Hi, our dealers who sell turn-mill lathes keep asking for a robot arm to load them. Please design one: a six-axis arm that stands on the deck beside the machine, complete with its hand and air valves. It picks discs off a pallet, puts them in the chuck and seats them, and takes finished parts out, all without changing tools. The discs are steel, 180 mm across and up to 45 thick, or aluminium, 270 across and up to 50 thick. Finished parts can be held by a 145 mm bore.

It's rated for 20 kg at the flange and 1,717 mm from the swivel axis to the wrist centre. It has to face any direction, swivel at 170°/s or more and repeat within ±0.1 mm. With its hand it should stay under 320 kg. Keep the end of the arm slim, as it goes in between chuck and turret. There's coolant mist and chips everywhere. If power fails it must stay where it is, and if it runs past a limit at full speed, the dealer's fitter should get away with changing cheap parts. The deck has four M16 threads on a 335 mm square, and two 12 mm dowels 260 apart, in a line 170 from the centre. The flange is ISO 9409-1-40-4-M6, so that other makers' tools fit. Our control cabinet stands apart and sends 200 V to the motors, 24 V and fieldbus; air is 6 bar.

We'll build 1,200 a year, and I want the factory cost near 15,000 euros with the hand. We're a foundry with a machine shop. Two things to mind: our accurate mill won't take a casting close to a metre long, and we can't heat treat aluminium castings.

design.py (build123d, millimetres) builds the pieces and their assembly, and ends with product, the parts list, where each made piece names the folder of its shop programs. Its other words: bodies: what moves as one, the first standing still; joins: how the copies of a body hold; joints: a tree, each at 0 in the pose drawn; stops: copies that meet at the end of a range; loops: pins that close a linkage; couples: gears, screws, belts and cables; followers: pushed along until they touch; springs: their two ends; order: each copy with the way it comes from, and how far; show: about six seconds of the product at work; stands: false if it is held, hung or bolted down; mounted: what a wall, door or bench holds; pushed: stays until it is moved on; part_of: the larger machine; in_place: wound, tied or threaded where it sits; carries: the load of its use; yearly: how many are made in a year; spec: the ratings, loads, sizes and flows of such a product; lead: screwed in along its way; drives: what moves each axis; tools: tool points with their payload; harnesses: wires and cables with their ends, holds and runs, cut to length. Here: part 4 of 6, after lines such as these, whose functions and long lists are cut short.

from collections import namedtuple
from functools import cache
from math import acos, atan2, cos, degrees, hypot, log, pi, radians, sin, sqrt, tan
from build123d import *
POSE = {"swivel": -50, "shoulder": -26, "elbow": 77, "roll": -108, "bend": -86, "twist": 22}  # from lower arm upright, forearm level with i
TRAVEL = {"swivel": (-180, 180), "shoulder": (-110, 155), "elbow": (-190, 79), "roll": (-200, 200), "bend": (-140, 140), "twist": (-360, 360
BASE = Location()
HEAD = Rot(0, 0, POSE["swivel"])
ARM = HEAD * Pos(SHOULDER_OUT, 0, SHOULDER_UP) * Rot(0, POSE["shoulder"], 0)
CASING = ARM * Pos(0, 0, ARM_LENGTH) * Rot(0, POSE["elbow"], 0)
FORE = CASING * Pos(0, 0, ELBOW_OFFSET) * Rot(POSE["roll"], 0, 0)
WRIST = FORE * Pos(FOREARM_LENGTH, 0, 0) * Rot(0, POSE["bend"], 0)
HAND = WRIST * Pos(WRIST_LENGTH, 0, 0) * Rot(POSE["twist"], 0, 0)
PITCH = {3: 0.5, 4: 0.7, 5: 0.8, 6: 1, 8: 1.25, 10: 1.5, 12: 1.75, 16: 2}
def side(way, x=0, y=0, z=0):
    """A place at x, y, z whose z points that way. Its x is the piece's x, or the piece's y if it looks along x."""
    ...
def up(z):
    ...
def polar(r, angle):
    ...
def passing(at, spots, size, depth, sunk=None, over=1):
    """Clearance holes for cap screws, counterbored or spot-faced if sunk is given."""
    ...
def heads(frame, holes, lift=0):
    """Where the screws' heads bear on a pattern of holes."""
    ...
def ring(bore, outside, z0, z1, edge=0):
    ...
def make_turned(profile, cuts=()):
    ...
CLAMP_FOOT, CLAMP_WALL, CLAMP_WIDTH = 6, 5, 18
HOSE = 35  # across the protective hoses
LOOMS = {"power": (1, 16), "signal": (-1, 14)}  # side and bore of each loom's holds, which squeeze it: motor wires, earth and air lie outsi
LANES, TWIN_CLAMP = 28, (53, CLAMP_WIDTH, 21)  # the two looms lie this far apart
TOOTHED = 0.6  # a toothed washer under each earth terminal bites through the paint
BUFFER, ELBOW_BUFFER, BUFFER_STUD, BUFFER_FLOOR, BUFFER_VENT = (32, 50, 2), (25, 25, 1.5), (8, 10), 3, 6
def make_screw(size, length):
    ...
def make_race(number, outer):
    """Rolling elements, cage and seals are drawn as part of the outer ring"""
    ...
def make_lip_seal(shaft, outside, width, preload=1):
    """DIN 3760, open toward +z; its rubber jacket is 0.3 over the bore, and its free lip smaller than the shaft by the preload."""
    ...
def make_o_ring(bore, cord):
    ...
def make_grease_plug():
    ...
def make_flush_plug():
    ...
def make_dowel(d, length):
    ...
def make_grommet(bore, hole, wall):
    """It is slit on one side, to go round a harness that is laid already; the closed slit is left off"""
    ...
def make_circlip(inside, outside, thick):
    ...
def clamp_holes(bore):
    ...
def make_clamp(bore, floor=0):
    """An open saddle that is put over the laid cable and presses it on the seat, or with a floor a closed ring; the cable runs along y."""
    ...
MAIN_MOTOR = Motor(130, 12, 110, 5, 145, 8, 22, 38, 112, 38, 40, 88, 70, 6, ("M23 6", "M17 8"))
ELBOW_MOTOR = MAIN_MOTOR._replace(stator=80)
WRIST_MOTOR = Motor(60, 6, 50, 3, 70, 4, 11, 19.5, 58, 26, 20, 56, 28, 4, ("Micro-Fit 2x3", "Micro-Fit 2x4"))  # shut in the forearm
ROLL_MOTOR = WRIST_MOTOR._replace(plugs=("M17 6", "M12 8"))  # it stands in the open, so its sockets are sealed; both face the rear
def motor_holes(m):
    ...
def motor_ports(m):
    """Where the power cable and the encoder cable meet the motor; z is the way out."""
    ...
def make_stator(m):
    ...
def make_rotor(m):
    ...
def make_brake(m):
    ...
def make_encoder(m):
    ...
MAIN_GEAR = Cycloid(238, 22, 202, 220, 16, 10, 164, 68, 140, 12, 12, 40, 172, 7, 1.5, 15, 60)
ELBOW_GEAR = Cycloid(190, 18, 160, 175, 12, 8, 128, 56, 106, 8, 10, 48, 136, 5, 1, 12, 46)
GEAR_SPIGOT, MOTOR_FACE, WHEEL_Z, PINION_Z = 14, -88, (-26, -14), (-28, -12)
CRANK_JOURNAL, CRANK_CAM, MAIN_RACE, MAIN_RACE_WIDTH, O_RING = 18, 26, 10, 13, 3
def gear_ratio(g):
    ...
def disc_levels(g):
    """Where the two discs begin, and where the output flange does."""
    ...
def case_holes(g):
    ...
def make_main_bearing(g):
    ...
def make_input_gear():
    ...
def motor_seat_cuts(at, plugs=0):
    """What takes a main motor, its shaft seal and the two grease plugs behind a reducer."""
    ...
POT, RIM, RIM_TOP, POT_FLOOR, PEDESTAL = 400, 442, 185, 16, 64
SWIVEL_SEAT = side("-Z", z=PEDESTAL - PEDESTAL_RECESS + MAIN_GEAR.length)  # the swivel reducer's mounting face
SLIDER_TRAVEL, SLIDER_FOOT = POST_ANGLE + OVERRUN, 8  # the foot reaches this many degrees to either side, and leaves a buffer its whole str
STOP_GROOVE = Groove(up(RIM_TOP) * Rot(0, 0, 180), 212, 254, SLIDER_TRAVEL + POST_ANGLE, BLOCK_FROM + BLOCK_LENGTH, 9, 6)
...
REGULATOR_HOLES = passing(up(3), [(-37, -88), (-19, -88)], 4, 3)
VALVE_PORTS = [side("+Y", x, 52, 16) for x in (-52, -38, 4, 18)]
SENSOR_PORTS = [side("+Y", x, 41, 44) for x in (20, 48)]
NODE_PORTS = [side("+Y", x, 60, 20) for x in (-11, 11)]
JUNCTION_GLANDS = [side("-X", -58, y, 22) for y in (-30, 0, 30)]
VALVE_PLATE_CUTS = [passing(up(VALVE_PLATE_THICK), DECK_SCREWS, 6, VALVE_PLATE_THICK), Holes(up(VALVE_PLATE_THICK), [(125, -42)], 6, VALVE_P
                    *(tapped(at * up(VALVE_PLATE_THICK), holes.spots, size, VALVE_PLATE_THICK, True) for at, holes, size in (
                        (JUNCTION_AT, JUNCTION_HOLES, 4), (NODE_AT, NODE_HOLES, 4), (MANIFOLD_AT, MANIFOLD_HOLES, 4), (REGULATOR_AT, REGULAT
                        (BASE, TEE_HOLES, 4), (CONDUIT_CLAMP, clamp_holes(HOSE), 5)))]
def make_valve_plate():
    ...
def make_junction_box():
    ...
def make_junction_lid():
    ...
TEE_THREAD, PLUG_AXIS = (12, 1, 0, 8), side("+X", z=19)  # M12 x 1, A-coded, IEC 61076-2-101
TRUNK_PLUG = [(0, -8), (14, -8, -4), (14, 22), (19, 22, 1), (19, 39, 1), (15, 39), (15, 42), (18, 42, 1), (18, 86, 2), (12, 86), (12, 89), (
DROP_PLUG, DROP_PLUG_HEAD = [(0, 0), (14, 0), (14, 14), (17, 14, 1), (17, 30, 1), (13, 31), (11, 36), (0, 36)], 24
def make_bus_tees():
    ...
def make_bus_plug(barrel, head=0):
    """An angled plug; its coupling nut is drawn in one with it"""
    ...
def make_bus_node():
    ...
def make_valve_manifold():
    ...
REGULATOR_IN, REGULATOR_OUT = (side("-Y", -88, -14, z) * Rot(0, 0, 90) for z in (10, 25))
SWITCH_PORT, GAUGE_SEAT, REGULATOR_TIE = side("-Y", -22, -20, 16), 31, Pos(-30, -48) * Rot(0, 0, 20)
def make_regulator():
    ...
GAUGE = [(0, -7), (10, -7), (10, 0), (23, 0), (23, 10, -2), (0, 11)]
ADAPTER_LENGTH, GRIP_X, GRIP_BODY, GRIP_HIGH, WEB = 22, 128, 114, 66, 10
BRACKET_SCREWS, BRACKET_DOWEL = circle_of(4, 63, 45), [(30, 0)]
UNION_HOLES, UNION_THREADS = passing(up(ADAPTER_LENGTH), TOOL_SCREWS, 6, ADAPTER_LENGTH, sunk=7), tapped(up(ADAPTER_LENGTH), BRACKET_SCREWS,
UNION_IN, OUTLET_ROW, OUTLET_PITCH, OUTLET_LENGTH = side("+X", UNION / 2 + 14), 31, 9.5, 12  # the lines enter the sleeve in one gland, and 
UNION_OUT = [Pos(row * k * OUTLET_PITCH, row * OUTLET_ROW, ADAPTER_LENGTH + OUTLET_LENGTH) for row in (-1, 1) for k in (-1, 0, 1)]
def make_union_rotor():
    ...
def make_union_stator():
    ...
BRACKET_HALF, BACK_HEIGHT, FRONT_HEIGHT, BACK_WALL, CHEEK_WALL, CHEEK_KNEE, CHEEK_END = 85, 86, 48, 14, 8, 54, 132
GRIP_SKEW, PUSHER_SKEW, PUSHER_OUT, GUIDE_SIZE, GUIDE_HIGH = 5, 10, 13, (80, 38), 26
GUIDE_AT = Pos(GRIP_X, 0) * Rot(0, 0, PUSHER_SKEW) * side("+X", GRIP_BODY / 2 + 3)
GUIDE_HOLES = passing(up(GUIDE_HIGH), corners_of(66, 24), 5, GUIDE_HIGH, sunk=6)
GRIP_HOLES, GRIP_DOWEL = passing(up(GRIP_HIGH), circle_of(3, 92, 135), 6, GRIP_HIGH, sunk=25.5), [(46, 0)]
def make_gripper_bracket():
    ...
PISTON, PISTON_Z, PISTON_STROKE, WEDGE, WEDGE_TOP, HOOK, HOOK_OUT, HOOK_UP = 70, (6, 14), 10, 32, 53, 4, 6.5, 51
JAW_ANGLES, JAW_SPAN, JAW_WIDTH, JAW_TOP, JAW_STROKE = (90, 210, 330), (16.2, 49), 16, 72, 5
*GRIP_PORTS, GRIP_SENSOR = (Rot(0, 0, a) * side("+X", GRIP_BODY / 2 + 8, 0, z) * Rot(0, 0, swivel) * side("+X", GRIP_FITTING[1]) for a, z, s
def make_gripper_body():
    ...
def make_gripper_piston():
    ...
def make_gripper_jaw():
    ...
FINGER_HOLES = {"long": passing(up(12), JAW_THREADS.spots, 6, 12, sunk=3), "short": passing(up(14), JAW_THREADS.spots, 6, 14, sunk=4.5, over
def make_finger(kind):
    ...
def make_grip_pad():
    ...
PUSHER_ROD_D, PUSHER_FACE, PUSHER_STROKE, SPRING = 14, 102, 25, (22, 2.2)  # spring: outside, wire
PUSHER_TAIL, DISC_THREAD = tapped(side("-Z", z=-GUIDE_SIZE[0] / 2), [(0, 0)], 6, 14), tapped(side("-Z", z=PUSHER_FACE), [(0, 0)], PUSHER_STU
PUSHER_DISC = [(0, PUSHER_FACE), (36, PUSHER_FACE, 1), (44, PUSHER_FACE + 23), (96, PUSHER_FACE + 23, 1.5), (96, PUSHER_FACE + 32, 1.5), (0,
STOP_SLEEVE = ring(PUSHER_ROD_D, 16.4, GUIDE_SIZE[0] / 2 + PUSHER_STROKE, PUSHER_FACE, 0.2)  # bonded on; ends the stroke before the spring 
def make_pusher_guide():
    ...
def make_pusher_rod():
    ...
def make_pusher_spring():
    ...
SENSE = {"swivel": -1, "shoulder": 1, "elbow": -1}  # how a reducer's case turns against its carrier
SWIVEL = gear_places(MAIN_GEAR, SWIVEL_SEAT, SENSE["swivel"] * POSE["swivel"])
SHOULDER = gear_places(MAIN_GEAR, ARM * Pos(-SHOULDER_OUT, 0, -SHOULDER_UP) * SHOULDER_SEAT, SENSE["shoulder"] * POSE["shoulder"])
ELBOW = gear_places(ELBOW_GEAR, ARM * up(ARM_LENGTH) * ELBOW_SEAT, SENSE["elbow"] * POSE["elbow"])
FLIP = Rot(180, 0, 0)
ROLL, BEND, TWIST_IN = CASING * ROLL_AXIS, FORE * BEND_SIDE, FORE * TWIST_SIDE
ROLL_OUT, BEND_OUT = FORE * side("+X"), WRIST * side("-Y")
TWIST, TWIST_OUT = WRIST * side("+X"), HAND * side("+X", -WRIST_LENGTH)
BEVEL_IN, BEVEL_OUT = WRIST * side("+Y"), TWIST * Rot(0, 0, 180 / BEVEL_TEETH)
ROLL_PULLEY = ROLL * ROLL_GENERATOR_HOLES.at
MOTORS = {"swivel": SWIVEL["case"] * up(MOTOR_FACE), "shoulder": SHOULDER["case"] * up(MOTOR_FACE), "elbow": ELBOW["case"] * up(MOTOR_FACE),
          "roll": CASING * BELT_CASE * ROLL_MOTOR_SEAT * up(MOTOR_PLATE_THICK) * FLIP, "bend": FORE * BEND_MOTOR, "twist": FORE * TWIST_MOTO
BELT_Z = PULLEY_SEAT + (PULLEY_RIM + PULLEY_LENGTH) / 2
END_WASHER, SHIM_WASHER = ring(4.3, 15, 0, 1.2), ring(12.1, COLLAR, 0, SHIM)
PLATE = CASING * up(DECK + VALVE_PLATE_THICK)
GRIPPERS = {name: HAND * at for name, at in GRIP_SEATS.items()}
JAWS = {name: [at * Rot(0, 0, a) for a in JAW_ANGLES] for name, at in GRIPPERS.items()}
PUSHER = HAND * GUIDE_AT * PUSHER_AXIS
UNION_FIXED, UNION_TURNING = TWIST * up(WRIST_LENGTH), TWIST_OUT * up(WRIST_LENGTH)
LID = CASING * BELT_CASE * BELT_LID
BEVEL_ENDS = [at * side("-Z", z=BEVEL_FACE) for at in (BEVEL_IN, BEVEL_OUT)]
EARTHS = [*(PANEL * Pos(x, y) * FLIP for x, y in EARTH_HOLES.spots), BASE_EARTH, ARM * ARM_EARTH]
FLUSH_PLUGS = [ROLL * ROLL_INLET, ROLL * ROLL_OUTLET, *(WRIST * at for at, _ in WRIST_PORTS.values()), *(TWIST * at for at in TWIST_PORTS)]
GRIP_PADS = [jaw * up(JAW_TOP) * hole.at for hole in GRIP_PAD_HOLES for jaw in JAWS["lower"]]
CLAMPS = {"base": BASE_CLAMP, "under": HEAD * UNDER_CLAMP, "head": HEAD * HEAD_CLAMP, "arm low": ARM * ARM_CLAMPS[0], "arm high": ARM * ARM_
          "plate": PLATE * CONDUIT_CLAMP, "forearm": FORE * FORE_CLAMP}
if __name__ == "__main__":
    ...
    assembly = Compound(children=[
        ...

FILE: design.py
        *[at * make_main_bearing(ELBOW_GEAR) for at in [ELBOW["case"] * up(z) for z in (2 - MAIN_RACE_WIDTH, disc_levels(ELBOW_GEAR)[2])]],  # Elbow reducer bearing
        ELBOW["case"] * up(ELBOW_GEAR.length - 7) * FLIP * make_lip_seal(ELBOW_GEAR.carrier, ELBOW_GEAR.carrier + 2 * MAIN_RACE, 8, 2.6),  # Elbow reducer seal-1
        ELBOW["case"] * up(-7) * make_o_ring(ELBOW_GEAR.body - 5, O_RING),  # Elbow reducer O-ring-1
        *[at * make_screw(8, 30) for at in heads(ELBOW["case"], case_holes(ELBOW_GEAR))],  # Elbow case screw
        *[at * make_grease_plug() for at in heads(ELBOW["case"], motor_seat_cuts(BASE)["plugs"])],  # Grease plug
        MOTORS["elbow"] * make_stator(ELBOW_MOTOR),  # Elbow motor stator-1
        ELBOW["input"] * up(MOTOR_FACE) * make_rotor(ELBOW_MOTOR),  # Elbow motor rotor-1
        MOTORS["elbow"] * up(-ELBOW_MOTOR.stator) * make_brake(ELBOW_MOTOR),  # Elbow motor brake-1
        MOTORS["elbow"] * up(-ELBOW_MOTOR.stator - ELBOW_MOTOR.brake) * make_encoder(ELBOW_MOTOR),  # Elbow motor encoder-1
        ELBOW["input"] * make_input_gear(),  # Input gear-3
        ELBOW["input"] * up(PINION_Z[1]) * make_screw(6, 50),  # Input gear screw-3
        *[at * make_screw(8, 25) for at in heads(MOTORS["elbow"], motor_holes(ELBOW_MOTOR))],  # Main motor screw
        CASING * CASING_CUTS["hose seat"].at * make_hose_gland(),  # Hose gland-1
        ROLL * make_turned(ROLL_HOUSING, ROLL_HOUSING_CUTS),  # Roll housing-1
        ROLL * up(ROLL_BEARINGS[1]) * make_race("32912", True),  # Bearing 32912 outer ring-1
        ROLL * up(ROLL_BEARINGS[1]) * make_race("32912", False),  # Bearing 32912 inner ring-1
        ROLL * up(ROLL_SEAL_Z + 6) * FLIP * make_lip_seal(90, 105, 6),  # Roll seal-1
        ROLL_OUT * make_roll_shaft(),  # Roll shaft-1
        ROLL * up(ROLL_BEARINGS[0]) * make_race("32912", True),  # Bearing 32912 outer ring-2
        ROLL * up(ROLL_BEARINGS[0]) * make_race("32912", False),  # Bearing 32912 inner ring-2
        ROLL_OUT * up(ROLL_BEARINGS[0] - 11) * make_bearing_nut(),  # Bearing nut-1
        ROLL_OUT * make_turned(GUIDE_TUBE),  # Guide tube-1
        ROLL * make_turned(ROLL_SPLINE, ROLL_SPLINE_CUTS),  # Roll circular spline-1
        ROLL_OUT * make_turned(ROLL_FLEXSPLINE, ROLL_FLEXSPLINE_CUTS),  # Roll flexspline-1
        ROLL * make_turned(ROLL_GENERATOR, [ROLL_GENERATOR_HOLES]),  # Roll wave generator-1
        ROLL * make_turned(ring(45, 58, 65, 72, 0.3)),  # Roll input bearing 6809-1
        ROLL * make_turned(ring(30, 42, 88, 95, 0.3)),  # Roll input bearing 6806-1
        *[at * make_screw(4, 20) for at in heads(ROLL, ROLL_GEAR_HOLES)],  # Roll reducer screw
        *[at * make_screw(5, 16) for at in heads(ROLL_OUT, ROLL_OUTPUT_HOLES, 8)],  # Roll output screw
        *[at * make_dowel(*OUTPUT_DOWEL) for at in [ROLL_OUT * Pos(x, y, ROLL_DRIVE - OUTPUT_DOWEL[1] / 2) for x, y in ROLL_DOWELS]],  # Output dowel
        ROLL_PULLEY * make_pulley(ROLL_BELT.driven, ROLL_BORE),  # Roll pulley-1
        *[at * make_screw(3, 20) for at in heads(ROLL_PULLEY, ROLL_PULLEY_HOLES)],  # Roll pulley screw
        *[at * make_screw(6, 20) for at in heads(ROLL, ROLL_HOUSING_HOLES)],  # Roll housing screw
        CASING * BELT_CASE * make_belt_case(),  # Belt case-1
        *[at * make_screw(5, 16) for at in [CASING * BELT_CASE * Pos(x, y, BELT_CASE_FLANGE) for x, y in BELT_CASE_SCREWS]],  # Belt case screw
        MOTORS["roll"] * make_stator(ROLL_MOTOR),  # Roll motor stator-1
        MOTORS["roll"] * make_rotor(ROLL_MOTOR),  # Roll motor rotor-1
        MOTORS["roll"] * up(-ROLL_MOTOR.stator) * make_brake(ROLL_MOTOR),  # Roll motor brake-1
        MOTORS["roll"] * up(-ROLL_MOTOR.stator - ROLL_MOTOR.brake) * make_encoder(ROLL_MOTOR),  # Roll motor encoder-1
        MOTORS["roll"] * make_motor_plate("roll"),  # Roll motor plate-1
        *[at * make_screw(4, 10) for at in heads(MOTORS["roll"], motor_holes(ROLL_MOTOR))],  # Wrist motor screw
        MOTORS["roll"] * up(MOTOR_SHOULDER) * make_pulley(ROLL_BELT.driver, ROLL_MOTOR.shaft),  # Roll motor pulley-1
        MOTORS["roll"] * up(MOTOR_SHOULDER + PULLEY_LENGTH) * make_pulley_flange(),  # Pulley flange-1
        MOTORS["roll"] * up(MOTOR_SHOULDER + PULLEY_LENGTH + PULLEY_FLANGE[1]) * make_screw(4, 10),  # End screw-1
        *[at * make_screw(4, 12) for at in [MOTORS["roll"] * FLIP * Pos(x, y) for x, y in ROLL_PLATE_SLOTS]],  # Motor plate screw
        ROLL * up(ROLL_BELT_X) * Rot(0, 0, 180) * make_belt(ROLL_BELT),  # Roll belt-1
        LID * make_belt_lid(),  # Belt lid-1
        *[at * make_screw(4, 10) for at in heads(LID, BELT_LID_HOLES)],  # Belt lid screw
        *[at * make_screw(10, 35) for at in heads(ARM, ARM_CUTS["elbow screws"])],  # Elbow carrier screw
        FORE * make_forearm(),  # Forearm-1
        WRIST * make_wrist_body(),  # Wrist body-1
        TWIST_IN * up(TRUNNION_BEARING) * make_race("6808", True),  # Bearing 6808 outer ring-1
        TWIST_IN * up(TRUNNION_BEARING) * make_race("6808", False),  # Bearing 6808 inner ring-1
        TWIST_IN * up(BARREL_HALF - 0.5) * FLIP * make_lip_seal(SEAL_TRACK, 52, 6),  # Wrist seal-1
        BEND * up(GEAR_BEARING) * make_race("6812", True),  # Bearing 6812 outer ring-1
        BEND * up(GEAR_BEARING) * make_race("6812", False),  # Bearing 6812 inner ring-1
        BEND * up(BARREL_HALF - 0.5) * FLIP * make_lip_seal(BEND_BODY, 78, 5),  # Bend seal-1
        *[at * make_dowel(*OUTPUT_DOWEL) for at in [BEND_OUT * Pos(x, y, BEND_OUTPUT - WRIST_CUTS["output dowels"].depth) for x, y in BEND_DOWELS]],  # Output dowel
        BEND * make_turned(BEND_SPLINE, [passing(up(61), BEND_SCREWS, 3, 7)]),  # Bend circular spline-1
        BEND_OUT * make_turned(BEND_FLEXSPLINE, BEND_FLEXSPLINE_CUTS),  # Bend flexspline-1
        BEND_OUT * make_turned(CLAMP_HUB, CLAMP_HUB_CUTS),  # Clamp hub-1
        *[at * make_screw(5, 16) for at in heads(BEND_OUT, CLAMP_HUB_CUTS[0])],  # Bend output screw
        BEND * make_bend_cover(),  # Bend input cover-1
        BEND * up(PULLEY_SEAT - 6) * make_race("6901", True),  # Bearing 6901 outer ring-1
        BEND * up(PULLEY_SEAT - 6) * make_race("6901", False),  # Bearing 6901 inner ring-1
        BEND * up(SMALL_GROOVE[1]) * make_circlip(19.5, *SMALL_CIRCLIP),  # Small circlip-1
        BEND * up(SMALL_GROOVE[1]) * FLIP * make_lip_seal(*COVER_SEAL),  # Bend input seal-1
        BEND * make_bend_shaft(),  # Bend input shaft-1
        BEND * key_place(BEND_KEYS[0]) * make_key(),  # Key-1
        BEND * key_place(BEND_KEYS[1]) * make_key(),  # Key-2
        BEND * make_generator(BEND_GENERATOR),  # Bend wave generator-1
        BEND * up(SHAFT_GROOVE[2] - 1) * make_circlip(SHAFT_GROOVE[0], 13.2, 1),  # Shaft circlip-1
        BEND * up(TAIL_BEARING[0]) * make_race("686", True),  # Bearing 686 outer ring-1
        BEND * up(TAIL_BEARING[0]) * make_race("686", False),  # Bearing 686 inner ring-1
        *[at * make_screw(3, 20) for at in heads(BEND, BEND_COVER_HOLES)],  # Bend reducer screw
        TWIST_IN * make_turned(TRUNNION, [TRUNNION_HOLES]),  # Trunnion-1
        TWIST_IN * up(FORE_HALF) * make_trunnion_shim(),  # Trunnion shim-1
        TWIST_IN * up(TRUNNION_SEAL_SEAT + TRUNNION_SEAL[2]) * FLIP * make_lip_seal(*TRUNNION_SEAL),  # Trunnion seal-1
        BEVEL_IN * up(BEVEL_BACK + SHIM) * make_race("6901", True),  # Bearing 6901 outer ring-2
        BEVEL_IN * up(BEVEL_BACK + SHIM) * make_race("6901", False),  # Bearing 6901 inner ring-2
        BEVEL_IN * make_bevel_shaft(SHAFT_END),  # Driving bevel shaft-1
        BEVEL_IN * make_bevel_gear(1),  # Driving bevel gear-1
        BEVEL_IN * up(BEVEL_BACK) * make_turned(SHIM_WASHER),  # Shim-1
        BEVEL_IN * up(OUTER_BEARING - SHIM) * make_turned(SHIM_WASHER),  # Shim-2
        BEVEL_IN * up(PULLEY_SEAT - 6) * make_race("6901", True),  # Bearing 6901 outer ring-3
        BEVEL_IN * up(PULLEY_SEAT - 6) * make_race("6901", False),  # Bearing 6901 inner ring-3
        BEVEL_IN * key_place(SHAFT_END - KEY_FROM_END) * make_key(),  # Key-3
        *[at * make_screw(4, 12) for at in heads(TWIST_IN, TRUNNION_HOLES)],  # Trunnion screw
        BEND * up(PULLEY_SEAT) * make_pulley(BEND_BELT.driven, 10),  # Wrist pulley-1
        BEND * up(PULLEY_SEAT + PULLEY_LENGTH) * make_turned(END_WASHER),  # End washer-1
        BEND * up(PULLEY_SEAT + PULLEY_LENGTH) * up(1.2) * make_screw(4, 10),  # End screw-2
        BEVEL_IN * up(PULLEY_SEAT) * make_pulley(BEND_BELT.driven, 10),  # Wrist pulley-2
        BEVEL_IN * up(PULLEY_SEAT + PULLEY_LENGTH) * make_turned(END_WASHER),  # End washer-2
        BEVEL_IN * up(PULLEY_SEAT + PULLEY_LENGTH) * up(1.2) * make_screw(4, 10),  # End screw-3
        TWIST * make_turned(TWIST_HOLDER, [TWIST_HOLDER_HOLES]),  # Bevel holder-1
        BEVEL_OUT * up(BEVEL_BACK + SHIM) * make_race("6901", True),  # Bearing 6901 outer ring-4
        BEVEL_OUT * up(BEVEL_BACK + SHIM) * make_race("6901", False),  # Bearing 6901 inner ring-4
        BEVEL_OUT * make_bevel_shaft(TWIST_SHAFT_END),  # Driven bevel shaft-1
        BEVEL_OUT * make_bevel_gear(-1),  # Driven bevel gear-1
        BEVEL_OUT * up(BEVEL_BACK) * make_turned(SHIM_WASHER),  # Shim-3
        BEVEL_OUT * up(HOLDER_SHOULDER - SHIM) * make_turned(SHIM_WASHER),  # Shim-4
        BEVEL_OUT * up(GENERATOR_SEAT - 6) * make_race("6901", True),  # Bearing 6901 outer ring-5
        BEVEL_OUT * up(GENERATOR_SEAT - 6) * make_race("6901", False),  # Bearing 6901 inner ring-5
        BEVEL_OUT * key_place(TWIST_SHAFT_END - KEY_FROM_END) * make_key(),  # Key-4
        BEVEL_OUT * make_generator(TWIST_GENERATOR),  # Twist wave generator-1
        BEVEL_OUT * up(TWIST_SHAFT_END + 0.5) * make_turned(END_WASHER),  # End washer-3
        BEVEL_OUT * up(TWIST_SHAFT_END + 0.5) * up(1.2) * make_screw(4, 10),  # End screw-4
        TWIST * make_turned(TWIST_SPLINE, TWIST_SPLINE_CUTS),  # Twist circular spline-1
        TWIST_OUT * make_turned(TWIST_FLEXSPLINE, [TWIST_OUTPUT_HOLES]),  # Twist flexspline-1
        TWIST * make_turned(TWIST_ROLLERS),  # Twist roller bearing-1
        TWIST * up(ROLLER_Z[1] + 4) * FLIP * make_lip_seal(ROLLER_BORE, ROLLER_SEAT, 4),  # Twist seal-1
        *[at * make_flush_plug() for at in FLUSH_PLUGS],  # Flush plug
        *[at * make_screw(4, 45) for at in heads(TWIST, TWIST_SPLINE_HOLES)],  # Twist reducer screw
        TWIST_OUT * make_turned(TOOL_FLANGE, [*TOOL_FLANGE_CUTS, TWIST_ZERO]),  # Tool flange-1
        *[at * make_screw(4, 10) for at in heads(TWIST_OUT, TOOL_FLANGE_CUTS[0])],  # Tool flange screw
        MOTORS["bend"] * make_stator(WRIST_MOTOR),  # Wrist motor stator-1
        MOTORS["bend"] * make_rotor(WRIST_MOTOR),  # Wrist motor rotor-1
        MOTORS["bend"] * up(-WRIST_MOTOR.stator) * make_brake(WRIST_MOTOR),  # Wrist motor brake-1
        MOTORS["bend"] * up(-WRIST_MOTOR.stator - WRIST_MOTOR.brake) * make_encoder(WRIST_MOTOR),  # Wrist motor encoder-1
        MOTORS["bend"] * make_motor_plate("wrist"),  # Wrist motor plate-1
        *[at * make_screw(4, 10) for at in heads(MOTORS["bend"], motor_holes(WRIST_MOTOR))],  # Wrist motor screw
        MOTORS["bend"] * up(MOTOR_SHOULDER) * make_pulley(BEND_BELT.driver, WRIST_MOTOR.shaft),  # Wrist motor pulley-1
        MOTORS["bend"] * up(MOTOR_SHOULDER + PULLEY_LENGTH) * make_pulley_flange(),  # Pulley flange-2
        MOTORS["bend"] * up(MOTOR_SHOULDER + PULLEY_LENGTH + PULLEY_FLANGE[1]) * make_screw(4, 10),  # End screw-5
        *[at * make_screw(4, 12) for at in [MOTORS["bend"] * up(MOTOR_PLATE_THICK) * Pos(x, y) for x, y in MOTOR_PLATE_SLOTS]],  # Motor plate screw
        BEND * up(BELT_Z) * make_belt(BEND_BELT),  # Bend belt-1

        MOTORS["twist"] * make_stator(WRIST_MOTOR),  # Wrist motor stator-2
        MOTORS["twist"] * make_rotor(WRIST_MOTOR),  # Wrist motor rotor-2
        MOTORS["twist"] * up(-WRIST_MOTOR.stator) * make_brake(WRIST_MOTOR),  # Wrist motor brake-2
        MOTORS["twist"] * up(-WRIST_MOTOR.stator - WRIST_MOTOR.brake) * make_encoder(WRIST_MOTOR),  # Wrist motor encoder-2
        MOTORS["twist"] * make_motor_plate("wrist"),  # Wrist motor plate-2
        *[at * make_screw(4, 10) for at in heads(MOTORS["twist"], motor_holes(WRIST_MOTOR))],  # Wrist motor screw
        MOTORS["twist"] * up(MOTOR_SHOULDER) * make_pulley(TWIST_BELT.driver, WRIST_MOTOR.shaft),  # Wrist motor pulley-2
        MOTORS["twist"] * up(MOTOR_SHOULDER + PULLEY_LENGTH) * make_pulley_flange(),  # Pulley flange-3
        MOTORS["twist"] * up(MOTOR_SHOULDER + PULLEY_LENGTH + PULLEY_FLANGE[1]) * make_screw(4, 10),  # End screw-6
        *[at * make_key() for at in [shaft * key_place(BEVEL_KEY) for shaft in (BEVEL_IN, BEVEL_OUT)]],  # Key
        *[at * make_turned(END_WASHER) for at in BEVEL_ENDS],  # End washer
        *[at * make_screw(4, 10) for at in [face * up(1.2) for face in BEVEL_ENDS]],  # End screw
        *[at * make_screw(4, 12) for at in [MOTORS["twist"] * up(MOTOR_PLATE_THICK) * Pos(x, y) for x, y in MOTOR_PLATE_SLOTS]],  # Motor plate screw
        TWIST_IN * up(BELT_Z) * make_belt(TWIST_BELT),  # Twist belt-1
        *[at * make_screw(6, 20) for at in [ROLL_OUT * Pos(x, y, NECK_FACE + 12) for x, y in NECK_SCREWS]],  # Neck screw
        FORE * CHEEKS[0] * make_side_cover(),  # Side cover-1
        *[at * make_screw(4, 12) for at in heads(FORE * CHEEKS[0], COVER_HOLES)],  # Side cover screw
        FORE * CHEEKS[1] * make_side_cover(),  # Side cover-2
        *[at * make_screw(4, 12) for at in heads(FORE * CHEEKS[1], COVER_HOLES)],  # Side cover screw
        CASING * REAR_COVER * make_rear_cover(),  # Rear cover-1
        CASING * REAR_COVER * GROMMET_AT * make_grommet(*GROMMET, REAR_COVER_THICK),  # Grommet-1
        *[at * make_screw(5, 12) for at in heads(CASING * REAR_COVER, REAR_COVER_HOLES)],  # Rear cover screw
        CASING * up(DECK) * make_valve_plate(),  # Valve plate-1
        *[at * make_screw(6, 16) for at in heads(CASING * up(DECK), VALVE_PLATE_CUTS[0])],  # Valve plate screw
        PLATE * JUNCTION_AT * make_junction_box(),  # Junction box-1
        *[at * make_screw(4, 8) for at in heads(PLATE * JUNCTION_AT, JUNCTION_HOLES)],  # Junction box screw
        PLATE * BASE * make_bus_tees(),  # Bus tee-1
        *[at * make_screw(4, 25) for at in heads(PLATE * BASE, TEE_HOLES)],  # Bus tee screw
        PLATE * TEE_SOCKETS[0] * make_bus_plug(TRUNK_PLUG),  # Trunk plug-1
        PLATE * TEE_SOCKETS[1] * make_bus_plug(DROP_PLUG, DROP_PLUG_HEAD),  # Drop plug-1
        PLATE * NODE_AT * make_bus_node(),  # Bus node-1
        *[at * make_screw(4, 35) for at in heads(PLATE * NODE_AT, NODE_HOLES)],  # Bus node screw
        PLATE * MANIFOLD_AT * make_valve_manifold(),  # Valve manifold-1
        *[at * make_screw(4, 12) for at in heads(PLATE * MANIFOLD_AT, MANIFOLD_HOLES)],  # Valve manifold screw
        PLATE * REGULATOR_AT * make_regulator(),  # Regulator-1
        *[at * make_screw(4, 8) for at in heads(PLATE * REGULATOR_AT, REGULATOR_HOLES)],  # Regulator screw
        PLATE * REGULATOR_AT * up(GAUGE_SEAT) * make_turned(GAUGE),  # Gauge-1
        CLAMPS["plate"] * make_clamp(HOSE, CLAMP_WALL),  # Conduit holder-1
        *[at * make_screw(5, 12) for at in heads(CLAMPS["plate"], clamp_holes(HOSE))],  # Short clamp screw
        CLAMPS["forearm"] * make_clamp(HOSE),  # Hose clamp-4
        *[at * make_screw(5, 14) for at in heads(CLAMPS["forearm"], clamp_holes(HOSE))],  # Clamp screw
        UNION_TURNING * make_union_rotor(),  # Feed-through rotor-1
        UNION_FIXED * make_union_stator(),  # Feed-through stator-1
        UNION_TURNING * Pos(*TOOL_DOWEL[0], -6) * make_dowel(6, 12),  # Dowel-1
        UNION_TURNING * Pos(*BRACKET_DOWEL[0], ADAPTER_LENGTH - 6) * make_dowel(6, 12),  # Dowel-2
        *[at * make_screw(6, 25) for at in heads(UNION_TURNING, UNION_HOLES)],  # Adapter screw
        HAND * make_gripper_bracket(),  # Gripper bracket-1
        *[at * make_screw(6, 25) for at in heads(UNION_TURNING, UNION_THREADS, BACK_WALL)],  # Bracket screw
        GRIPPERS["upper"] * Pos(*GRIP_DOWEL[0], -10 - WEB / 2) * make_dowel(6, 20),  # Gripper dowel-1
        GRIPPERS["lower"] * make_gripper_body(),  # Gripper body-1
        GRIPPERS["lower"] * make_gripper_piston(),  # Gripper piston-1
        *[at * make_gripper_jaw() for at in JAWS["lower"]],  # Gripper jaw
        GRIPPERS["upper"] * make_gripper_body(),  # Gripper body-2
        GRIPPERS["upper"] * make_gripper_piston(),  # Gripper piston-2
        *[at * make_gripper_jaw() for at in JAWS["upper"]],  # Gripper jaw
        *[at * make_screw(6, 50) for at in [head for seat in GRIPPERS.values() for head in heads(seat, GRIP_HOLES)]],  # Gripper screw
        *[at * make_finger("long") for at in [jaw * up(JAW_TOP) for jaw in JAWS["lower"]]],  # Long finger
        *[at * make_screw(6, 20) for at in [head for jaw in JAWS["lower"] for head in heads(jaw * up(JAW_TOP), FINGER_HOLES["long"])]],  # Finger screw
        *[at * make_finger("short") for at in [jaw * up(JAW_TOP) for jaw in JAWS["upper"]]],  # Short finger
        *[at * make_screw(6, 20) for at in [head for jaw in JAWS["upper"] for head in heads(jaw * up(JAW_TOP), FINGER_HOLES["short"])]],  # Finger screw
        *[at * make_grip_pad() for at in GRIP_PADS],  # Grip pad
        HAND * GUIDE_AT * make_pusher_guide(),  # Pusher guide-1
        *[at * make_screw(5, 30) for at in heads(HAND * GUIDE_AT, GUIDE_HOLES)],  # Guide screw
        PUSHER * make_pusher_rod(),  # Pusher rod-1
        PUSHER * PUSHER_TAIL.at * make_turned(ring(6.4, 20, 0, 2)),  # Pusher washer-1
        PUSHER * PUSHER_TAIL.at * up(2) * make_screw(6, 14),  # Pusher washer screw-1
        PUSHER * make_turned(STOP_SLEEVE),  # Stop sleeve-1
        PUSHER * up(GUIDE_SIZE[0] / 2) * make_pusher_spring(),  # Pusher spring-1
        PUSHER * make_turned(PUSHER_DISC, [DISC_THREAD]),  # Pusher disc-1
        PLATE * JUNCTION_AT * up(JUNCTION_HIGH) * make_junction_lid(),  # Junction lid-1
        *[at * make_screw(4, 16) for at in heads(PLATE * JUNCTION_AT * up(JUNCTION_HIGH), LID_HOLES)],  # Lid screw
        ARM * ARM_COVER * make_arm_cover(),  # Arm cover-1
        *[at * make_screw(4, 10) for at in heads(ARM * ARM_COVER, ARM_COVER_HOLES)],  # Cover screw
    ])


# ---------------------------------------------------------------- the product
IRON, CAST_ALUMINIUM, ALUMINIUM, HARD_ALUMINIUM, SHEET_ALUMINIUM = "cast iron", "aluminium A356", "aluminium 6061-T6", "aluminium 7075-T6", "aluminium 5052-H32"
STEEL, CASE_STEEL, SHEET_STEEL = "steel C45", "case-hardening steel 16MnCr5", "mild steel S235"
GREY, CREAM, IVORY = "#626466 paint", "#c4bca9 paint", "#d2cbba plastic"


def point(frame, x=0, y=0, z=0):
    return [round(v, 4) for v in (frame * Pos(x, y, z)).position]


def way(frame, x=0, y=0, z=1):
    return [round(v, 7) for v in (frame * Pos(x, y, z)).position - frame.position]


def each(name, first, last):
    return [f"{name}-{k}" for k in range(first, last + 1)]


def put(copies, frame, travel):
    """A step of the order: the copies come in along the frame's z, from its far side if travel is negative."""
    return {"put": copies, "from": way(frame, z=travel / abs(travel)), "travel": abs(travel)}


def made(folder, material, finish, **more):
    return {"folder": folder, "material": material, "finish": finish, **more}


def bought(name, finish=None, grams=None, **more):
    return {word: value for word, value in {"bought": name, "finish": finish, "grams": grams, **more}.items() if value}


def male(d, pitch, z0, z1):
    return {"male": True, "d": d, "pitch": pitch, "from": [0, 0, z0], "to": [0, 0, z1]}


def threads(holes):
    return [{"male": False, "d": holes.d, "pitch": PITCH[holes.d], "from": point(at), "to": point(at, z=-holes.depth)} for at in heads(BASE, holes)]


def hinge(name, on, frame, moves=None):
    joint = {"name": name, "type": "hinge", "on": on, "moves": moves or name, "at": point(frame), "axis": way(frame)}
    return joint | ({"range": [end - POSE[name] for end in TRAVEL[name]]} if name in TRAVEL else {})


def couple(follows, drive, ratio, follower, driver, **more):
    return {"follows": follows, "drive": drive, "ratio": ratio, "between": [follower, driver], **more}


BUFFER_THREAD = male(BUFFER_STUD[0], PITCH[BUFFER_STUD[0]], 0, -BUFFER_STUD[1])
# axis, its places, its reducer, the bodies of case and carrier, the reducer's size and which copy of it
CYCLOIDS = [("swivel", SWIVEL, MAIN_GEAR, "head", "base", "Main", 1), ("shoulder", SHOULDER, MAIN_GEAR, "head", "arm", "Main", 2), ("elbow", ELBOW, ELBOW_GEAR, "casing", "arm", "Elbow", 1)]
JOINTS = [hinge("swivel", "base", SWIVEL_SEAT * FLIP, "head"), hinge("shoulder", "head", SHOULDER["case"] * FLIP, "arm"), hinge("elbow", "arm", ELBOW["case"] * FLIP, "casing"),
          hinge("roll", "casing", ROLL * up(ROLL_BEARINGS[1]), "forearm"), hinge("bend", "forearm", TWIST_IN, "wrist"), hinge("twist", "wrist", TWIST * up(sum(ROLLER_Z) / 2), "hand"),
          hinge("roll input", "casing", ROLL_PULLEY), hinge("bend input", "forearm", BEND * up(FORE_HALF)), hinge("twist input", "wrist", TWIST * up(NOSE_FACE)),
          hinge("twist shaft", "wrist", TWIST_IN * up(FORE_HALF)), hinge("roll motor", "casing", MOTORS["roll"]), hinge("bend motor", "forearm", MOTORS["bend"]), hinge("twist motor", "forearm", MOTORS["twist"]),
          hinge("pusher", "hand", PUSHER * FLIP) | {"type": "slide", "range": [0, PUSHER_STROKE]},
          hinge("swivel stop", "base", STOP_GROOVE.at) | {"range": [-SLIDER_TRAVEL, SLIDER_TRAVEL]}]
STOPS = [{"joint": "pusher", "at": 0, "between": ["Pusher washer-1", "Pusher guide-1"]}, {"joint": "pusher", "at": PUSHER_STROKE, "between": ["Stop sleeve-1", "Pusher guide-1"]},
         *({"joint": "swivel stop", "at": sense * SLIDER_TRAVEL, "between": ["Stop slider-1", f"Stop buffer-{k}"]} for k, sense in ((1, 1), (2, -1)))]
LOOPS = []
COUPLES = [couple("roll input", "roll", -80, "Roll wave generator-1", "Roll flexspline-1", unit=True),
           couple("bend input", "bend", 80, "Bend wave generator-1", "Bend flexspline-1", unit=True),
           couple("twist input", "twist", -50, "Twist wave generator-1", "Twist flexspline-1", unit=True),
           couple("twist shaft", "twist input", -1, "Driving bevel gear-1", "Driven bevel gear-1"),
           {"follows": "roll motor", "drive": "roll input", "between": ["Roll motor pulley-1", "Roll pulley-1"], "belt": "Roll belt-1"},
           {"follows": "bend motor", "drive": "bend input", "between": ["Wrist motor pulley-1", "Wrist pulley-1"], "belt": "Bend belt-1"},
           {"follows": "twist motor", "drive": "twist shaft", "between": ["Wrist motor pulley-2", "Wrist pulley-2"], "belt": "Twist belt-1"}]
for number, (axis, places, gear, case, carrier, size, copy) in enumerate(CYCLOIDS, 1):
    for k in (1, 2):
        crank, disc = (f"{size} reducer {part}-{2 * copy - 2 + k}" for part in ("crank", "disc"))
        JOINTS += [hinge(f"{axis} crank {k}", carrier, places["cranks"][k - 1]),
                   hinge(f"{axis} disc {k}", f"{axis} crank {k}", places["cranks"][k - 1] * Pos(gear.throw * (3 - 2 * k), 0, disc_levels(gear)[k - 1]))
                   | {"range": sorted(-SENSE[axis] * gear.pins * (limit - POSE[axis]) for limit in TRAVEL[axis])}]
        if SENSE[axis] > 0:  # the carrier is the output
            COUPLES += [couple(f"{axis} crank {k}", axis, gear.pins, crank, f"{size} reducer carrier-{copy}", unit=True), couple(f"{axis} disc {k}", f"{axis} crank {k}", -1, disc, crank, unit=True)]
        else:
            COUPLES += [couple(f"{axis} disc {k}", axis, gear.pins, disc, f"{size} reducer case-{copy}", unit=True), couple(f"{axis} crank {k}", f"{axis} disc {k}", -1, crank, disc, unit=True)]
    JOINTS.append(hinge(f"{axis} motor", case, MOTORS[axis]))
    COUPLES.append(couple(f"{axis} motor", f"{axis} crank 2", -gear_ratio(gear) / gear.pins, f"Input gear-{number}", crank))
for number, name in enumerate(GRIPPERS):
    JOINTS += [hinge(f"{name} gripper", "hand", GRIPPERS[name] * up(PISTON_Z[1]), f"{name} piston") | {"type": "slide", "range": [0, PISTON_STROKE]},
               *(hinge(f"{name} jaw {k}", "hand", at * side("+X", JAW_SPAN[1], 0, GRIP_HIGH)) | {"type": "slide", "range": [0, JAW_STROKE]} for k, at in enumerate(JAWS[name], 1))]
    STOPS += [{"joint": f"{name} gripper", "at": at, "between": [f"Gripper piston-{number + 1}", f"Gripper body-{number + 1}"]} for at in (0, PISTON_STROKE)]
    LOOPS += [{"between": [f"{name} piston", f"{name} jaw {k}"], "type": "slot", "at": point(at, HOOK_OUT, 0, HOOK_UP), "axis": way(at, 0, 1, 0), "along": way(at, *Vector(JAW_STROKE, 0, -PISTON_STROKE).normalized())}
              for k, at in enumerate(JAWS[name], 1)]

# ---------------------------------------------------------------- wiring
# The controller stands in a cabinet of its own; its two cables, the fieldbus and the air end at the connector plate.
#   200 V three-phase, from six servo amplifiers: power socket, main harness, U V W and PE of each motor; rated 16.5 A swivel and shoulder, 7 A elbow, 1.6 A each wrist axis.
#   24 V brake supply, 3 A, fused in the cabinet: power socket, main harness, a switched pair to each brake. Stop buttons and gates open both rails in the cabinet, and the brakes close.
#   Protective earth: the power socket's leading contact, the connector plate, and from there a wire each to the base and the lower arm. The other links are earthed through their motors.
#   5 V encoder supply, 0.8 A, and six data pairs: signal socket, J7 and fuse of the encoder board, J1 to J6, a screened cable to each encoder. Each screen has a pin of its own, and the board earths it on the plate.
#   3.6 V backup, under 1 mA: battery pack, J8 or J9, the same screened cables.
#   24 V and fieldbus, 1 A, fused in the cabinet: user socket, main harness, junction box, tees, bus node and valve manifold; the node reads the pressure switch, the manifold the jaw sensors.
#   Air at 6 bar: inlet, main harness, regulator, manifold, conduit, rotary feed-through, two tubes to each gripper. It wets only hoses and bought units.
MOTOR_WIRES = {"swivel": ("AWG12", 16.5), "shoulder": ("AWG12", 16.5), "elbow": ("AWG18", 7), "roll": ("AWG22", 1.6), "bend": ("AWG22", 1.6), "twist": ("AWG22", 1.6)}
MOTOR_COPIES = {"swivel": ("Main", 1), "shoulder": ("Main", 2), "elbow": ("Elbow", 1), "roll": ("Roll", 1), "bend": ("Wrist", 1), "twist": ("Wrist", 2)}
BUS_CORES = [("DRAIN", "grey", 0), ("+24V", "red", 1), ("0V", "black", 1), ("CAN_H", "white", 0.05), ("CAN_L", "blue", 0.05)]
WRIST_PLUGS = {"power": ("Micro-Fit 2x6", 99), "signal": ("Micro-Fit 2x7", 126)}  # two inline pairs that lie along the casing's wall behind the rear cover, at these heights


def end(copy, by, frame, **more):
    return {"on": copy, "by": by, "at": point(frame), "out": way(frame), "row": way(frame, 1, 0, 0), **more}


def contacts(copy, frame, columns, rows, pitch, **more):
    """The crimp contacts behind a panel socket."""
    spots = [((i - (columns - 1) / 2) * pitch[0], (j - (rows - 1) / 2) * pitch[1]) for j in range(rows) for i in range(columns)]
    return end(copy, "ferrule", frame * FLIP * up(14), pins={str(k): point(frame, x, y, -14) for k, (x, y) in [*enumerate(spots, 1), *more.items()]})


def earth_end(k, out="+Y"):
    return end(f"Earth screw-{k}", "ring M5", EARTHS[k - 1] * side(out, z=TOOTHED), row=way(EARTHS[k - 1]))


def wrist_end(kind, facing, mate):
    plug, z = WRIST_PLUGS[kind]
    return end("Elbow casing-1", plug, CASING * side(facing, -14, -70, z) * Rot(0, 0, 90), mates=f"{mate} {kind}")


def motor_ends(axis):
    size, copy = MOTOR_COPIES[axis]
    motor = {"Main": MAIN_MOTOR, "Elbow": ELBOW_MOTOR, "Roll": ROLL_MOTOR, "Wrist": WRIST_MOTOR}[size]
    return {f"{axis} {kind}": end(f"{size} motor {part}-{copy}", plug, MOTORS[axis] * port * Rot(0, 0, 90), keyed="labelled sleeves")
            for kind, part, plug, port in zip(("power", "encoder"), ("brake", "encoder"), motor.plugs, motor_ports(motor))}


def motor_wires(axis, start, first, finish, last=0):
    size, amps = MOTOR_WIRES[axis]
    cores = [("U", size, "red", amps), ("V", size, "white", amps), ("W", size, "blue", amps), ("PE", size, "green-yellow", 0), ("BRAKE_A", "AWG24", "black", 0.5), ("BRAKE_B", "AWG24", "grey", 0.5)]
    return [[net if net == "PE" else f"{axis.upper()}_{net}", f"{start}.{first + k}", f"{finish}.{last + k}", f"{gauge} PTFE {colour}", load] for k, (net, gauge, colour, load) in enumerate(cores, 1)]


def cable(kind, d, start, finish, cores=(), first=0, last=0):
    return {"kind": kind, "d": d, "from": start, "to": finish} | ({"cores": [[net, str(first + k), str(last + k), *rest] for k, (net, *rest) in enumerate(cores, 1)]} if cores else {})


def encoder_cable(axis, start, finish, first=0, last=0):
    cores = zip(encoder_nets(axis), ("red", "black", "orange", "brown", "blue", "white", "grey"), (0.13, 0.13, 0, 0, 0.02, 0.02, 0))
    return cable("7x0.1 screened robot cable, three twisted pairs and drain wire", 4.3, start, finish, [*cores], first, last)


SENSOR_PLUG = (1, 3, 4)  # IEC 60947-5-2: the contacts of an M8 or M12 plug for supply, return and signal
SLIP_RINGS = {"lower": (1, 2, 3), "upper": (4, 5, 6)}  # each gripper's three slip rings in the feed-through's gland
OWN_LEAD = (1, 2, 3)  # the cores of a lead that comes with its unit


def sensor_cable(kind, name, start, finish, first, last):
    cores = [("+24V", "brown", 0.02), ("0V", "blue", 0.02), (name.upper().replace(" ", "_"), "black", 0.01)]
    return cable(kind, 3.5, start, finish) | {"cores": [[net, str(a), str(b), *rest] for (net, *rest), a, b in zip(cores, first, last)]}


def bus_cable(start, finish, colour="grey"):
    return cable(f"5x0.25 screened robot cable, {colour}", 5.4, start, finish, BUS_CORES)


def clamped(name, copy, bore=HOSE, aside=0, floor=0, **more):
    return {"by": copy, "at": point(CLAMPS[name], aside, 0, floor + bore / 2), "along": way(CLAMPS[name], 0, 1, 0), **more}


def hold(frame, at, along, **more):
    return {"at": point(frame, *at), "along": way(frame, *along), **more}


def led(frame, *points):
    return [point(frame, *p) for p in points]


def covered(cover, *via):
    return {"via": list(via), "cover": cover}


def hose(*via):
    """The arm's harness runs in a smooth, soft protective sleeve."""
    return covered(f"sleeve {HOSE - 1}", *via)


def loom_holds(kind):
    lane, bore, grommet = LOOMS[kind][0] * LANES / 2, LOOMS[kind][1], f"{kind.capitalize()} loom grommet-1"
    return {f"base {kind}": clamped("base", "Loom clamp-1", bore, lane, after="Loom clamp screw-1"), f"under {kind}": clamped("under", "Loom clamp-2", bore, lane, after="@hatch"),
            f"hatch {kind}": hold(HEAD * HATCH, (HATCH_SPLIT, lane, HATCH_THICK / 2), (0, 0, 1), by=grommet, after="Hatch screw-6")}


def swivel_loop(kind, r, length, rise):
    """A greased loom is laid on this radius, rolls in a U between the foil on the floor and the disc, and rises to the hatch."""
    low, high, bend = POT_FLOOR + 10, DISC_UNDER - 10, -8
    half = (high - low) / 2
    way_round = [*((angle, low) for angle in (75, 48, 20)), *((bend - degrees(half * sin(radians(a)) / r), low + half - half * cos(radians(a))) for a in range(0, 181, 30)), *((angle, high) for angle in (15, 38, 60))]
    return covered("braid", f"base {kind}", length, *([*polar(r, angle), z] for angle, z in way_round), f"under {kind}", rise, f"hatch {kind}")


MAIN_HARNESS = {  # it is fed down through the hatch and out of the open connector box; the saddles, the plate and the covers go on over it
    "name": "Main", "after": "Side cover screw-24",
    "ends": {"power": contacts("Lever socket-1", PANEL * POWER_SOCKET, 6, 7, (5, 10), PE=(0, -39)), "user": contacts("User socket-1", PANEL * USER_SOCKET, 3, 2, (4, 5)),
             "air": end("Air inlet-1", "fitting", PANEL * AIR_INLET * FLIP * up(14)), "earth": earth_end(1), "bond": earth_end(2), "arm earth": earth_end(5, "-Y"),
             **{axis: {"board": "Encoder board-1", "ref": f"J{k}", "keyed": "labelled sleeves"} for k, axis in enumerate(POSE, 1)},
             **motor_ends("swivel"), **motor_ends("shoulder"), **{name: plug | {"after": "Grommet-1"} for name, plug in (motor_ends("elbow") | motor_ends("roll")).items()},
             **{f"wrist {kind}": wrist_end(kind, "+X", "Wrist.main") for kind in WRIST_PLUGS},
             "junction": end("Junction box-1", "mould", PLATE * JUNCTION_AT * JUNCTION_GLANDS[2]), "regulator": end("Regulator-1", "fitting", PLATE * REGULATOR_AT * REGULATOR_IN)},
    "holds": {"box power": hold(BASE, (-200, 66, 76), (0.9, 0.35, -0.25)), "box signal": hold(BASE, (-196, 10, 84), (0.7, 0.7, -0.2)), **loom_holds("power"), **loom_holds("signal"),
              **{name: clamped(name, f"Hose clamp-{k}", after=f"Clamp screw-{2 * k}") for k, name in enumerate(("head", "arm low", "arm high"), 1)},
              "gland": hold(CASING * CASING_CUTS["hose seat"].at * GLAND_BORE, (0, 0, 0), (0, 0, -1), by="Hose gland-1"), "inside": hold(CASING, (76, -56, 168), (-1, 0, 0)),
              "bar": hold(CASING * CASING_BAR, (-TIE_PEG, -12.5, TIE_LEVELS[1]), (-1, 0, 0), tie="Elbow casing-1"), "behind": hold(CASING, (-124, 16, 160), (-0.9, 0.44, 0)),
              "grommet": hold(CASING * REAR_COVER * GROMMET_AT, (0, 0, REAR_COVER_THICK / 2), (0, 0, 1), by="Grommet-1", after="Grommet-1")},
    "runs": [*([name, length, "box power"] for name, length in (("power", 150), ("air", 165), ("earth", 165), ("bond", 175))),
             *([name, length, "box signal"] for name, length in zip(("user", *POSE), (138, 195, 178, 165, 188, 170, 158))),
             covered("braid", "box power", 145, "base power"), covered("braid", "box signal", 175, "base signal"),
             swivel_loop("power", 177, 1015, 110), swivel_loop("signal", 140, 910, 110),
             covered("sleeve", "hatch power", 180, *led(HEAD, (-185, -22, 290), (-205, -8, 328)), "swivel power"), ["hatch signal", 215, *led(HEAD, (-160, -35, 315), (-165, -15, 375)), "swivel encoder"],
             covered("sleeve", "hatch power", 455, *led(HEAD, (-160, -40, 330), (-120, 10, 440), (-60, 130, 500)), "shoulder power"),
             ["hatch signal", 505, *led(HEAD, (-140, -40, 330), (-125, 20, 440), (-40, 170, 500)), "shoulder encoder"],
             covered("braid", "hatch power", 195, *led(HEAD, (-150, -60, 284)), "head"), covered("braid", "hatch signal", 180, *led(HEAD, (-128, -62, 282)), "head"),
             hose("head", 670, *led(HEAD, (-38, -196, 248), (15, -250, 250), (50, -290, 290), (45, -295, 360), (10, -275, 440)), *led(ARM, (-8, -250, 80)), "arm low"),
             hose("arm low", 372, *led(ARM, (8, -225, 340), (14, -225, 450), (-8, -225, 520)), "arm high"), ["arm low", 145, "arm earth"],
             hose("arm high", 538, *led(ARM, (-87, -240, 621), (-25, -266, 659), (47, -288, 678), (121, -304, 686), (199, -308, 681), (231, -254, 658)), "gland"),
             covered("braid", "gland", 184, *led(CASING, (146, -120, 172), (118, -74, 172)), "inside"),
             ["inside", 122, *led(CASING, (40, -62, 138), (15, -68, 104)), "wrist power"], ["inside", 102, "wrist signal"],
             ["inside", 94, "bar"], covered("braid", "bar", 99, "grommet", 31, "behind"),
             covered("sleeve", "behind", 260, *led(CASING, (-190, 60, 110), (-200, 92, 25)), "elbow power"), ["behind", 280, *led(CASING, (-180, 70, 110), (-175, 128, 25)), "elbow encoder"],
             covered("sleeve", "behind", 175, *led(CASING, (-160, 55, 170), (-148, 100, 181)), "roll power"),
             ["behind", 165, *led(CASING, (-168, 55, 152), (-160, 100, 142)), "roll encoder"],
             ["behind", 225, *led(CASING, (-215, 45, 180), (-245, 42, 222)), "junction"], ["behind", 205, *led(CASING, (-158, 52, 172), (-140, 98, 208), (-112, 130, 232)), "regulator"]],

    "wires": [*(wire for k, axis in enumerate(POSE) for wire in (motor_wires(axis, "power", 6 * k, f"{axis} power") if k < 4 else motor_wires(axis, "power", 6 * k, "wrist power", 6 * k - 24))),
              ["PE", "power.PE", "earth.1", "AWG12 PTFE green-yellow"], ["PE", "bond.1", "arm earth.1", "AWG14 PTFE green-yellow"]],
    "cables": [*(encoder_cable(axis, axis, f"{axis} encoder") if k < 4 else encoder_cable(axis, axis, "wrist signal", last=7 * k - 28) for k, axis in enumerate(POSE)),
               bus_cable("user", "junction"), cable("PU hose 8x5, black", 8, "air", "regulator")],
}
WRIST_HARNESS = {  # to the two forearm motors, whose plugs pass the guide tube one by one; it twists along the roll axis between the two bars
    # The twist motor is plugged through the bend motor's empty window, and the loop in its leads lets it be drawn out later
    "name": "Wrist", "after": "Neck screw-8",
    "ends": {**{f"main {kind}": wrist_end(kind, "-X", "Main.wrist") for kind in WRIST_PLUGS}, **motor_ends("twist"),
             **{name: plug | {"after": "Motor plate screw-8"} for name, plug in motor_ends("bend").items()}},
    "holds": {"casing": hold(CASING * CASING_BAR, (-TIE_PEG, 9, TIE_LEVELS[0]), (1, 0, 0), tie="Elbow casing-1"), "forearm": hold(FORE * FOREARM_BAR, (-TIE_PEG, 9, 0), (1, 0, 0), tie="Forearm-1")},
    "runs": [["main power", 170, *led(CASING, (-55, -60, 102), (-70, -28, 116), (-42, 0, 136)), "casing"], ["main signal", 170, *led(CASING, (-58, -62, 126), (-72, -32, 132), (-45, -2, 139)), "casing"],
             ["casing", 445, *led(FORE, (120, 0, 0), (300, 0, 0)), "forearm"],
             ["forearm", 110, "bend power"], ["forearm", 114, "bend encoder"],
             covered("sleeve", "forearm", 320, *led(FORE, (470, 4, 6), (492, 22, 20), (474, 44, 22), (454, 42, -2), (460, 22, -26), (505, 0, -36), (575, -5, -36)), "twist power"),
             ["forearm", 340, *led(FORE, (474, -4, 8), (502, 18, 24), (480, 48, 28), (448, 46, 2), (452, 16, -28), (505, -18, -36), (575, -28, -36)), "twist encoder"]],
    "wires": [*motor_wires("bend", "main power", 0, "bend power"), *motor_wires("twist", "main power", 6, "twist power")],
    "cables": [encoder_cable("bend", "main signal", "bend encoder"), encoder_cable("twist", "main signal", "twist encoder", 7)],
}
SIGNAL_HARNESS = {
    "name": "Signal", "after": "Battery screw-2",
    "ends": {"socket": contacts("Lever socket-2", PANEL * SIGNAL_SOCKET, 6, 7, (5, 10)), "board": {"board": "Encoder board-1", "ref": "J7"}},
    "runs": [covered("twisted", "socket", 160, [-262, 28, 90], [-252, -10, 92], [-266, -50, 88], "board")],
    "wires": [[net, f"socket.{k}", f"board.{k}", "AWG26 PTFE " + {"SUPPLY": "red", "GND": "black"}.get(net, ("white", "blue")[k % 2]), 0.4 if k < 5 else 0.02] for k, net in enumerate(SIGNAL_NETS, 1)],
}
BATTERY_LEAD = {
    "name": "Battery", "after": "Battery screw-2",
    "ends": {"pack": end("Battery pack-1", "lead", PANEL * BATTERY_AT * FLIP * Pos(-18, 0, 18)), "board": {"board": "Encoder board-1", "ref": "J8"}},
    "runs": [covered("twisted", "pack", 70, [-270, -105, 70], "board")],
    "wires": [["CELL1", "pack.1", "board.1", "AWG24 red", 0.01], ["GND", "pack.2", "board.2", "AWG24 black", 0.01]],
}
BASE_BOND = {
    "name": "Base bond", "after": "Earth screw-4",
    "ends": {"base": earth_end(4, "-Y"), "plate": earth_end(3)},
    "runs": [["base", 240, [-185, -25, 62], [-260, -28, 70], "plate"]],
    "wires": [["PE", "base.1", "plate.1", "AWG12 PTFE green-yellow"]],
}
TOOL_LINES = [(f"{name} {line}", f"Gripper body-{k + 1}", GRIPPERS[name] * port, PLATE * MANIFOLD_AT * valve) for k, name in enumerate(GRIPPERS)
              for line, port, valve in zip(("open", "shut", "sensor"), (*GRIP_PORTS, GRIP_SENSOR), (*VALVE_PORTS[2 * k:2 * k + 2], SENSOR_PORTS[k]))]
TOOL_WAYS = [  # free length and way on the plate, free length and way on the hand; the spare length of the sensor cables lies in two loops
    (285, [(32, 100, 26), (100, 120, 42), (165, 72, 38)], 122, [(52, 18, -34), (52, 34, -48), (46, 16, -68), (54, -8, -66)]),
    (270, [(44, 96, 22), (102, 114, 36), (165, 70, 34)], 100, [(52, -10, -33), (52, -22, -50), (52, -6, -68), (60, 10, -64)]),
    (355, [(118, 105, 42), (126, 148, 38), (150, 182, 34), (190, 174, 30), (214, 129, 28), (208, 62, 26)], 68, []),
    (232, [(84, 92, 24), (122, 104, 38), (168, 66, 34)], 128, [(50, 2, 32), (48, 22, 42), (44, 20, 64), (48, 0, 68)]),
    (200, [(98, 88, 20), (130, 96, 30), (170, 62, 30)], 142, [(50, 12, 30), (48, 30, 42), (42, 22, 68), (48, -8, 68)]),
    (285, [(150, 92, 48), (172, 62, 62), (154, 38, 76), (152, 4, 80), (174, -16, 70), (202, -6, 42)], 50, [])]


def tool_end(name, copy, at, plug="M8 3"):
    return end(copy, plug if "sensor" in name else "fitting", at, keyed="labelled sleeves")


def tool_line(name, start, finish, first, last):
    return sensor_cable("3x0.14 robot cable, black", name, start, finish, first, last) if "sensor" in name else cable("PU hose 4x2.5, blue", 4, start, finish)


TOOL_HARNESS = {  # the conduit winds round the forearm as it rolls; the lines go on in a free loop beside the twist belt's cover, which swings as the wrist bends
    "name": "Tool",
    "ends": {**{f"{name} valve": tool_end(name, "Valve manifold-1", valve) for name, _, _, valve in TOOL_LINES}, "inlet": end("Feed-through stator-1", "mould", UNION_FIXED * UNION_IN)},
    "holds": {"plate": clamped("plate", "Conduit holder-1", floor=CLAMP_WALL), "forearm": clamped("forearm", "Hose clamp-4")},
    "runs": [*([f"{line[0]} valve", length, *led(PLATE, *points), "plate"] for line, (length, points, *_) in zip(TOOL_LINES, TOOL_WAYS)),
             covered("conduit 26", "plate", 760, *led(FORE, (305, -107, -54), (365, -118, -70), (437, -118, -76), (506, -120, -51), (571, -129, -4), (618, -128, 52), (628, -80, 92)), "forearm"),
             covered("braid", "forearm", 460, *led(FORE, (628, 90, 80), (655, 165, 84), (720, 205, 92), (785, 175, 100), (803, 115, 105)), "inlet")],
    "cables": [tool_line(name, f"{name} valve", "inlet", SENSOR_PLUG, SLIP_RINGS[name.split()[0]]) for name, *_ in TOOL_LINES],
}
HAND_LINES = [{"name": name.capitalize(), "ends": {"a": tool_end(name, "Feed-through rotor-1", UNION_TURNING * outlet, "lead"), "b": tool_end(name, gripper, port)},
               "runs": [["a", length, *led(HAND, *points), "b"]], "cables": [tool_line(name, "a", "b", OWN_LEAD, SENSOR_PLUG)]}
              for (name, gripper, port, _), outlet, (*_, length, points) in zip(TOOL_LINES, UNION_OUT, TOOL_WAYS)]


def jumper(name, start, finish, line, length, *points):
    """One cable or tube between two units on the valve plate."""
    return {"name": name, "ends": {"a": start, "b": finish | {"keyed": "labelled sleeves"}}, "runs": [["a", length, *led(PLATE, *points), "b"]], "cables": [line]}


GLANDS = [end("Junction box-1", "mould", PLATE * JUNCTION_AT * gland) for gland in JUNCTION_GLANDS]
TEES = [end("Bus tee-1", "M12 5", PLATE * at * PLUG_AXIS * up(barrel[-1][1]), drawn=plug) for at, barrel, plug in zip(TEE_SOCKETS, (TRUNK_PLUG, DROP_PLUG), ("Trunk plug-1", "Drop plug-1"))]
NODE, ANGLED = [end("Bus node-1", "M12 5", PLATE * NODE_AT * port) for port in NODE_PORTS], {"exit": way(PLATE, -1, 0, 0), "row": way(PLATE)}
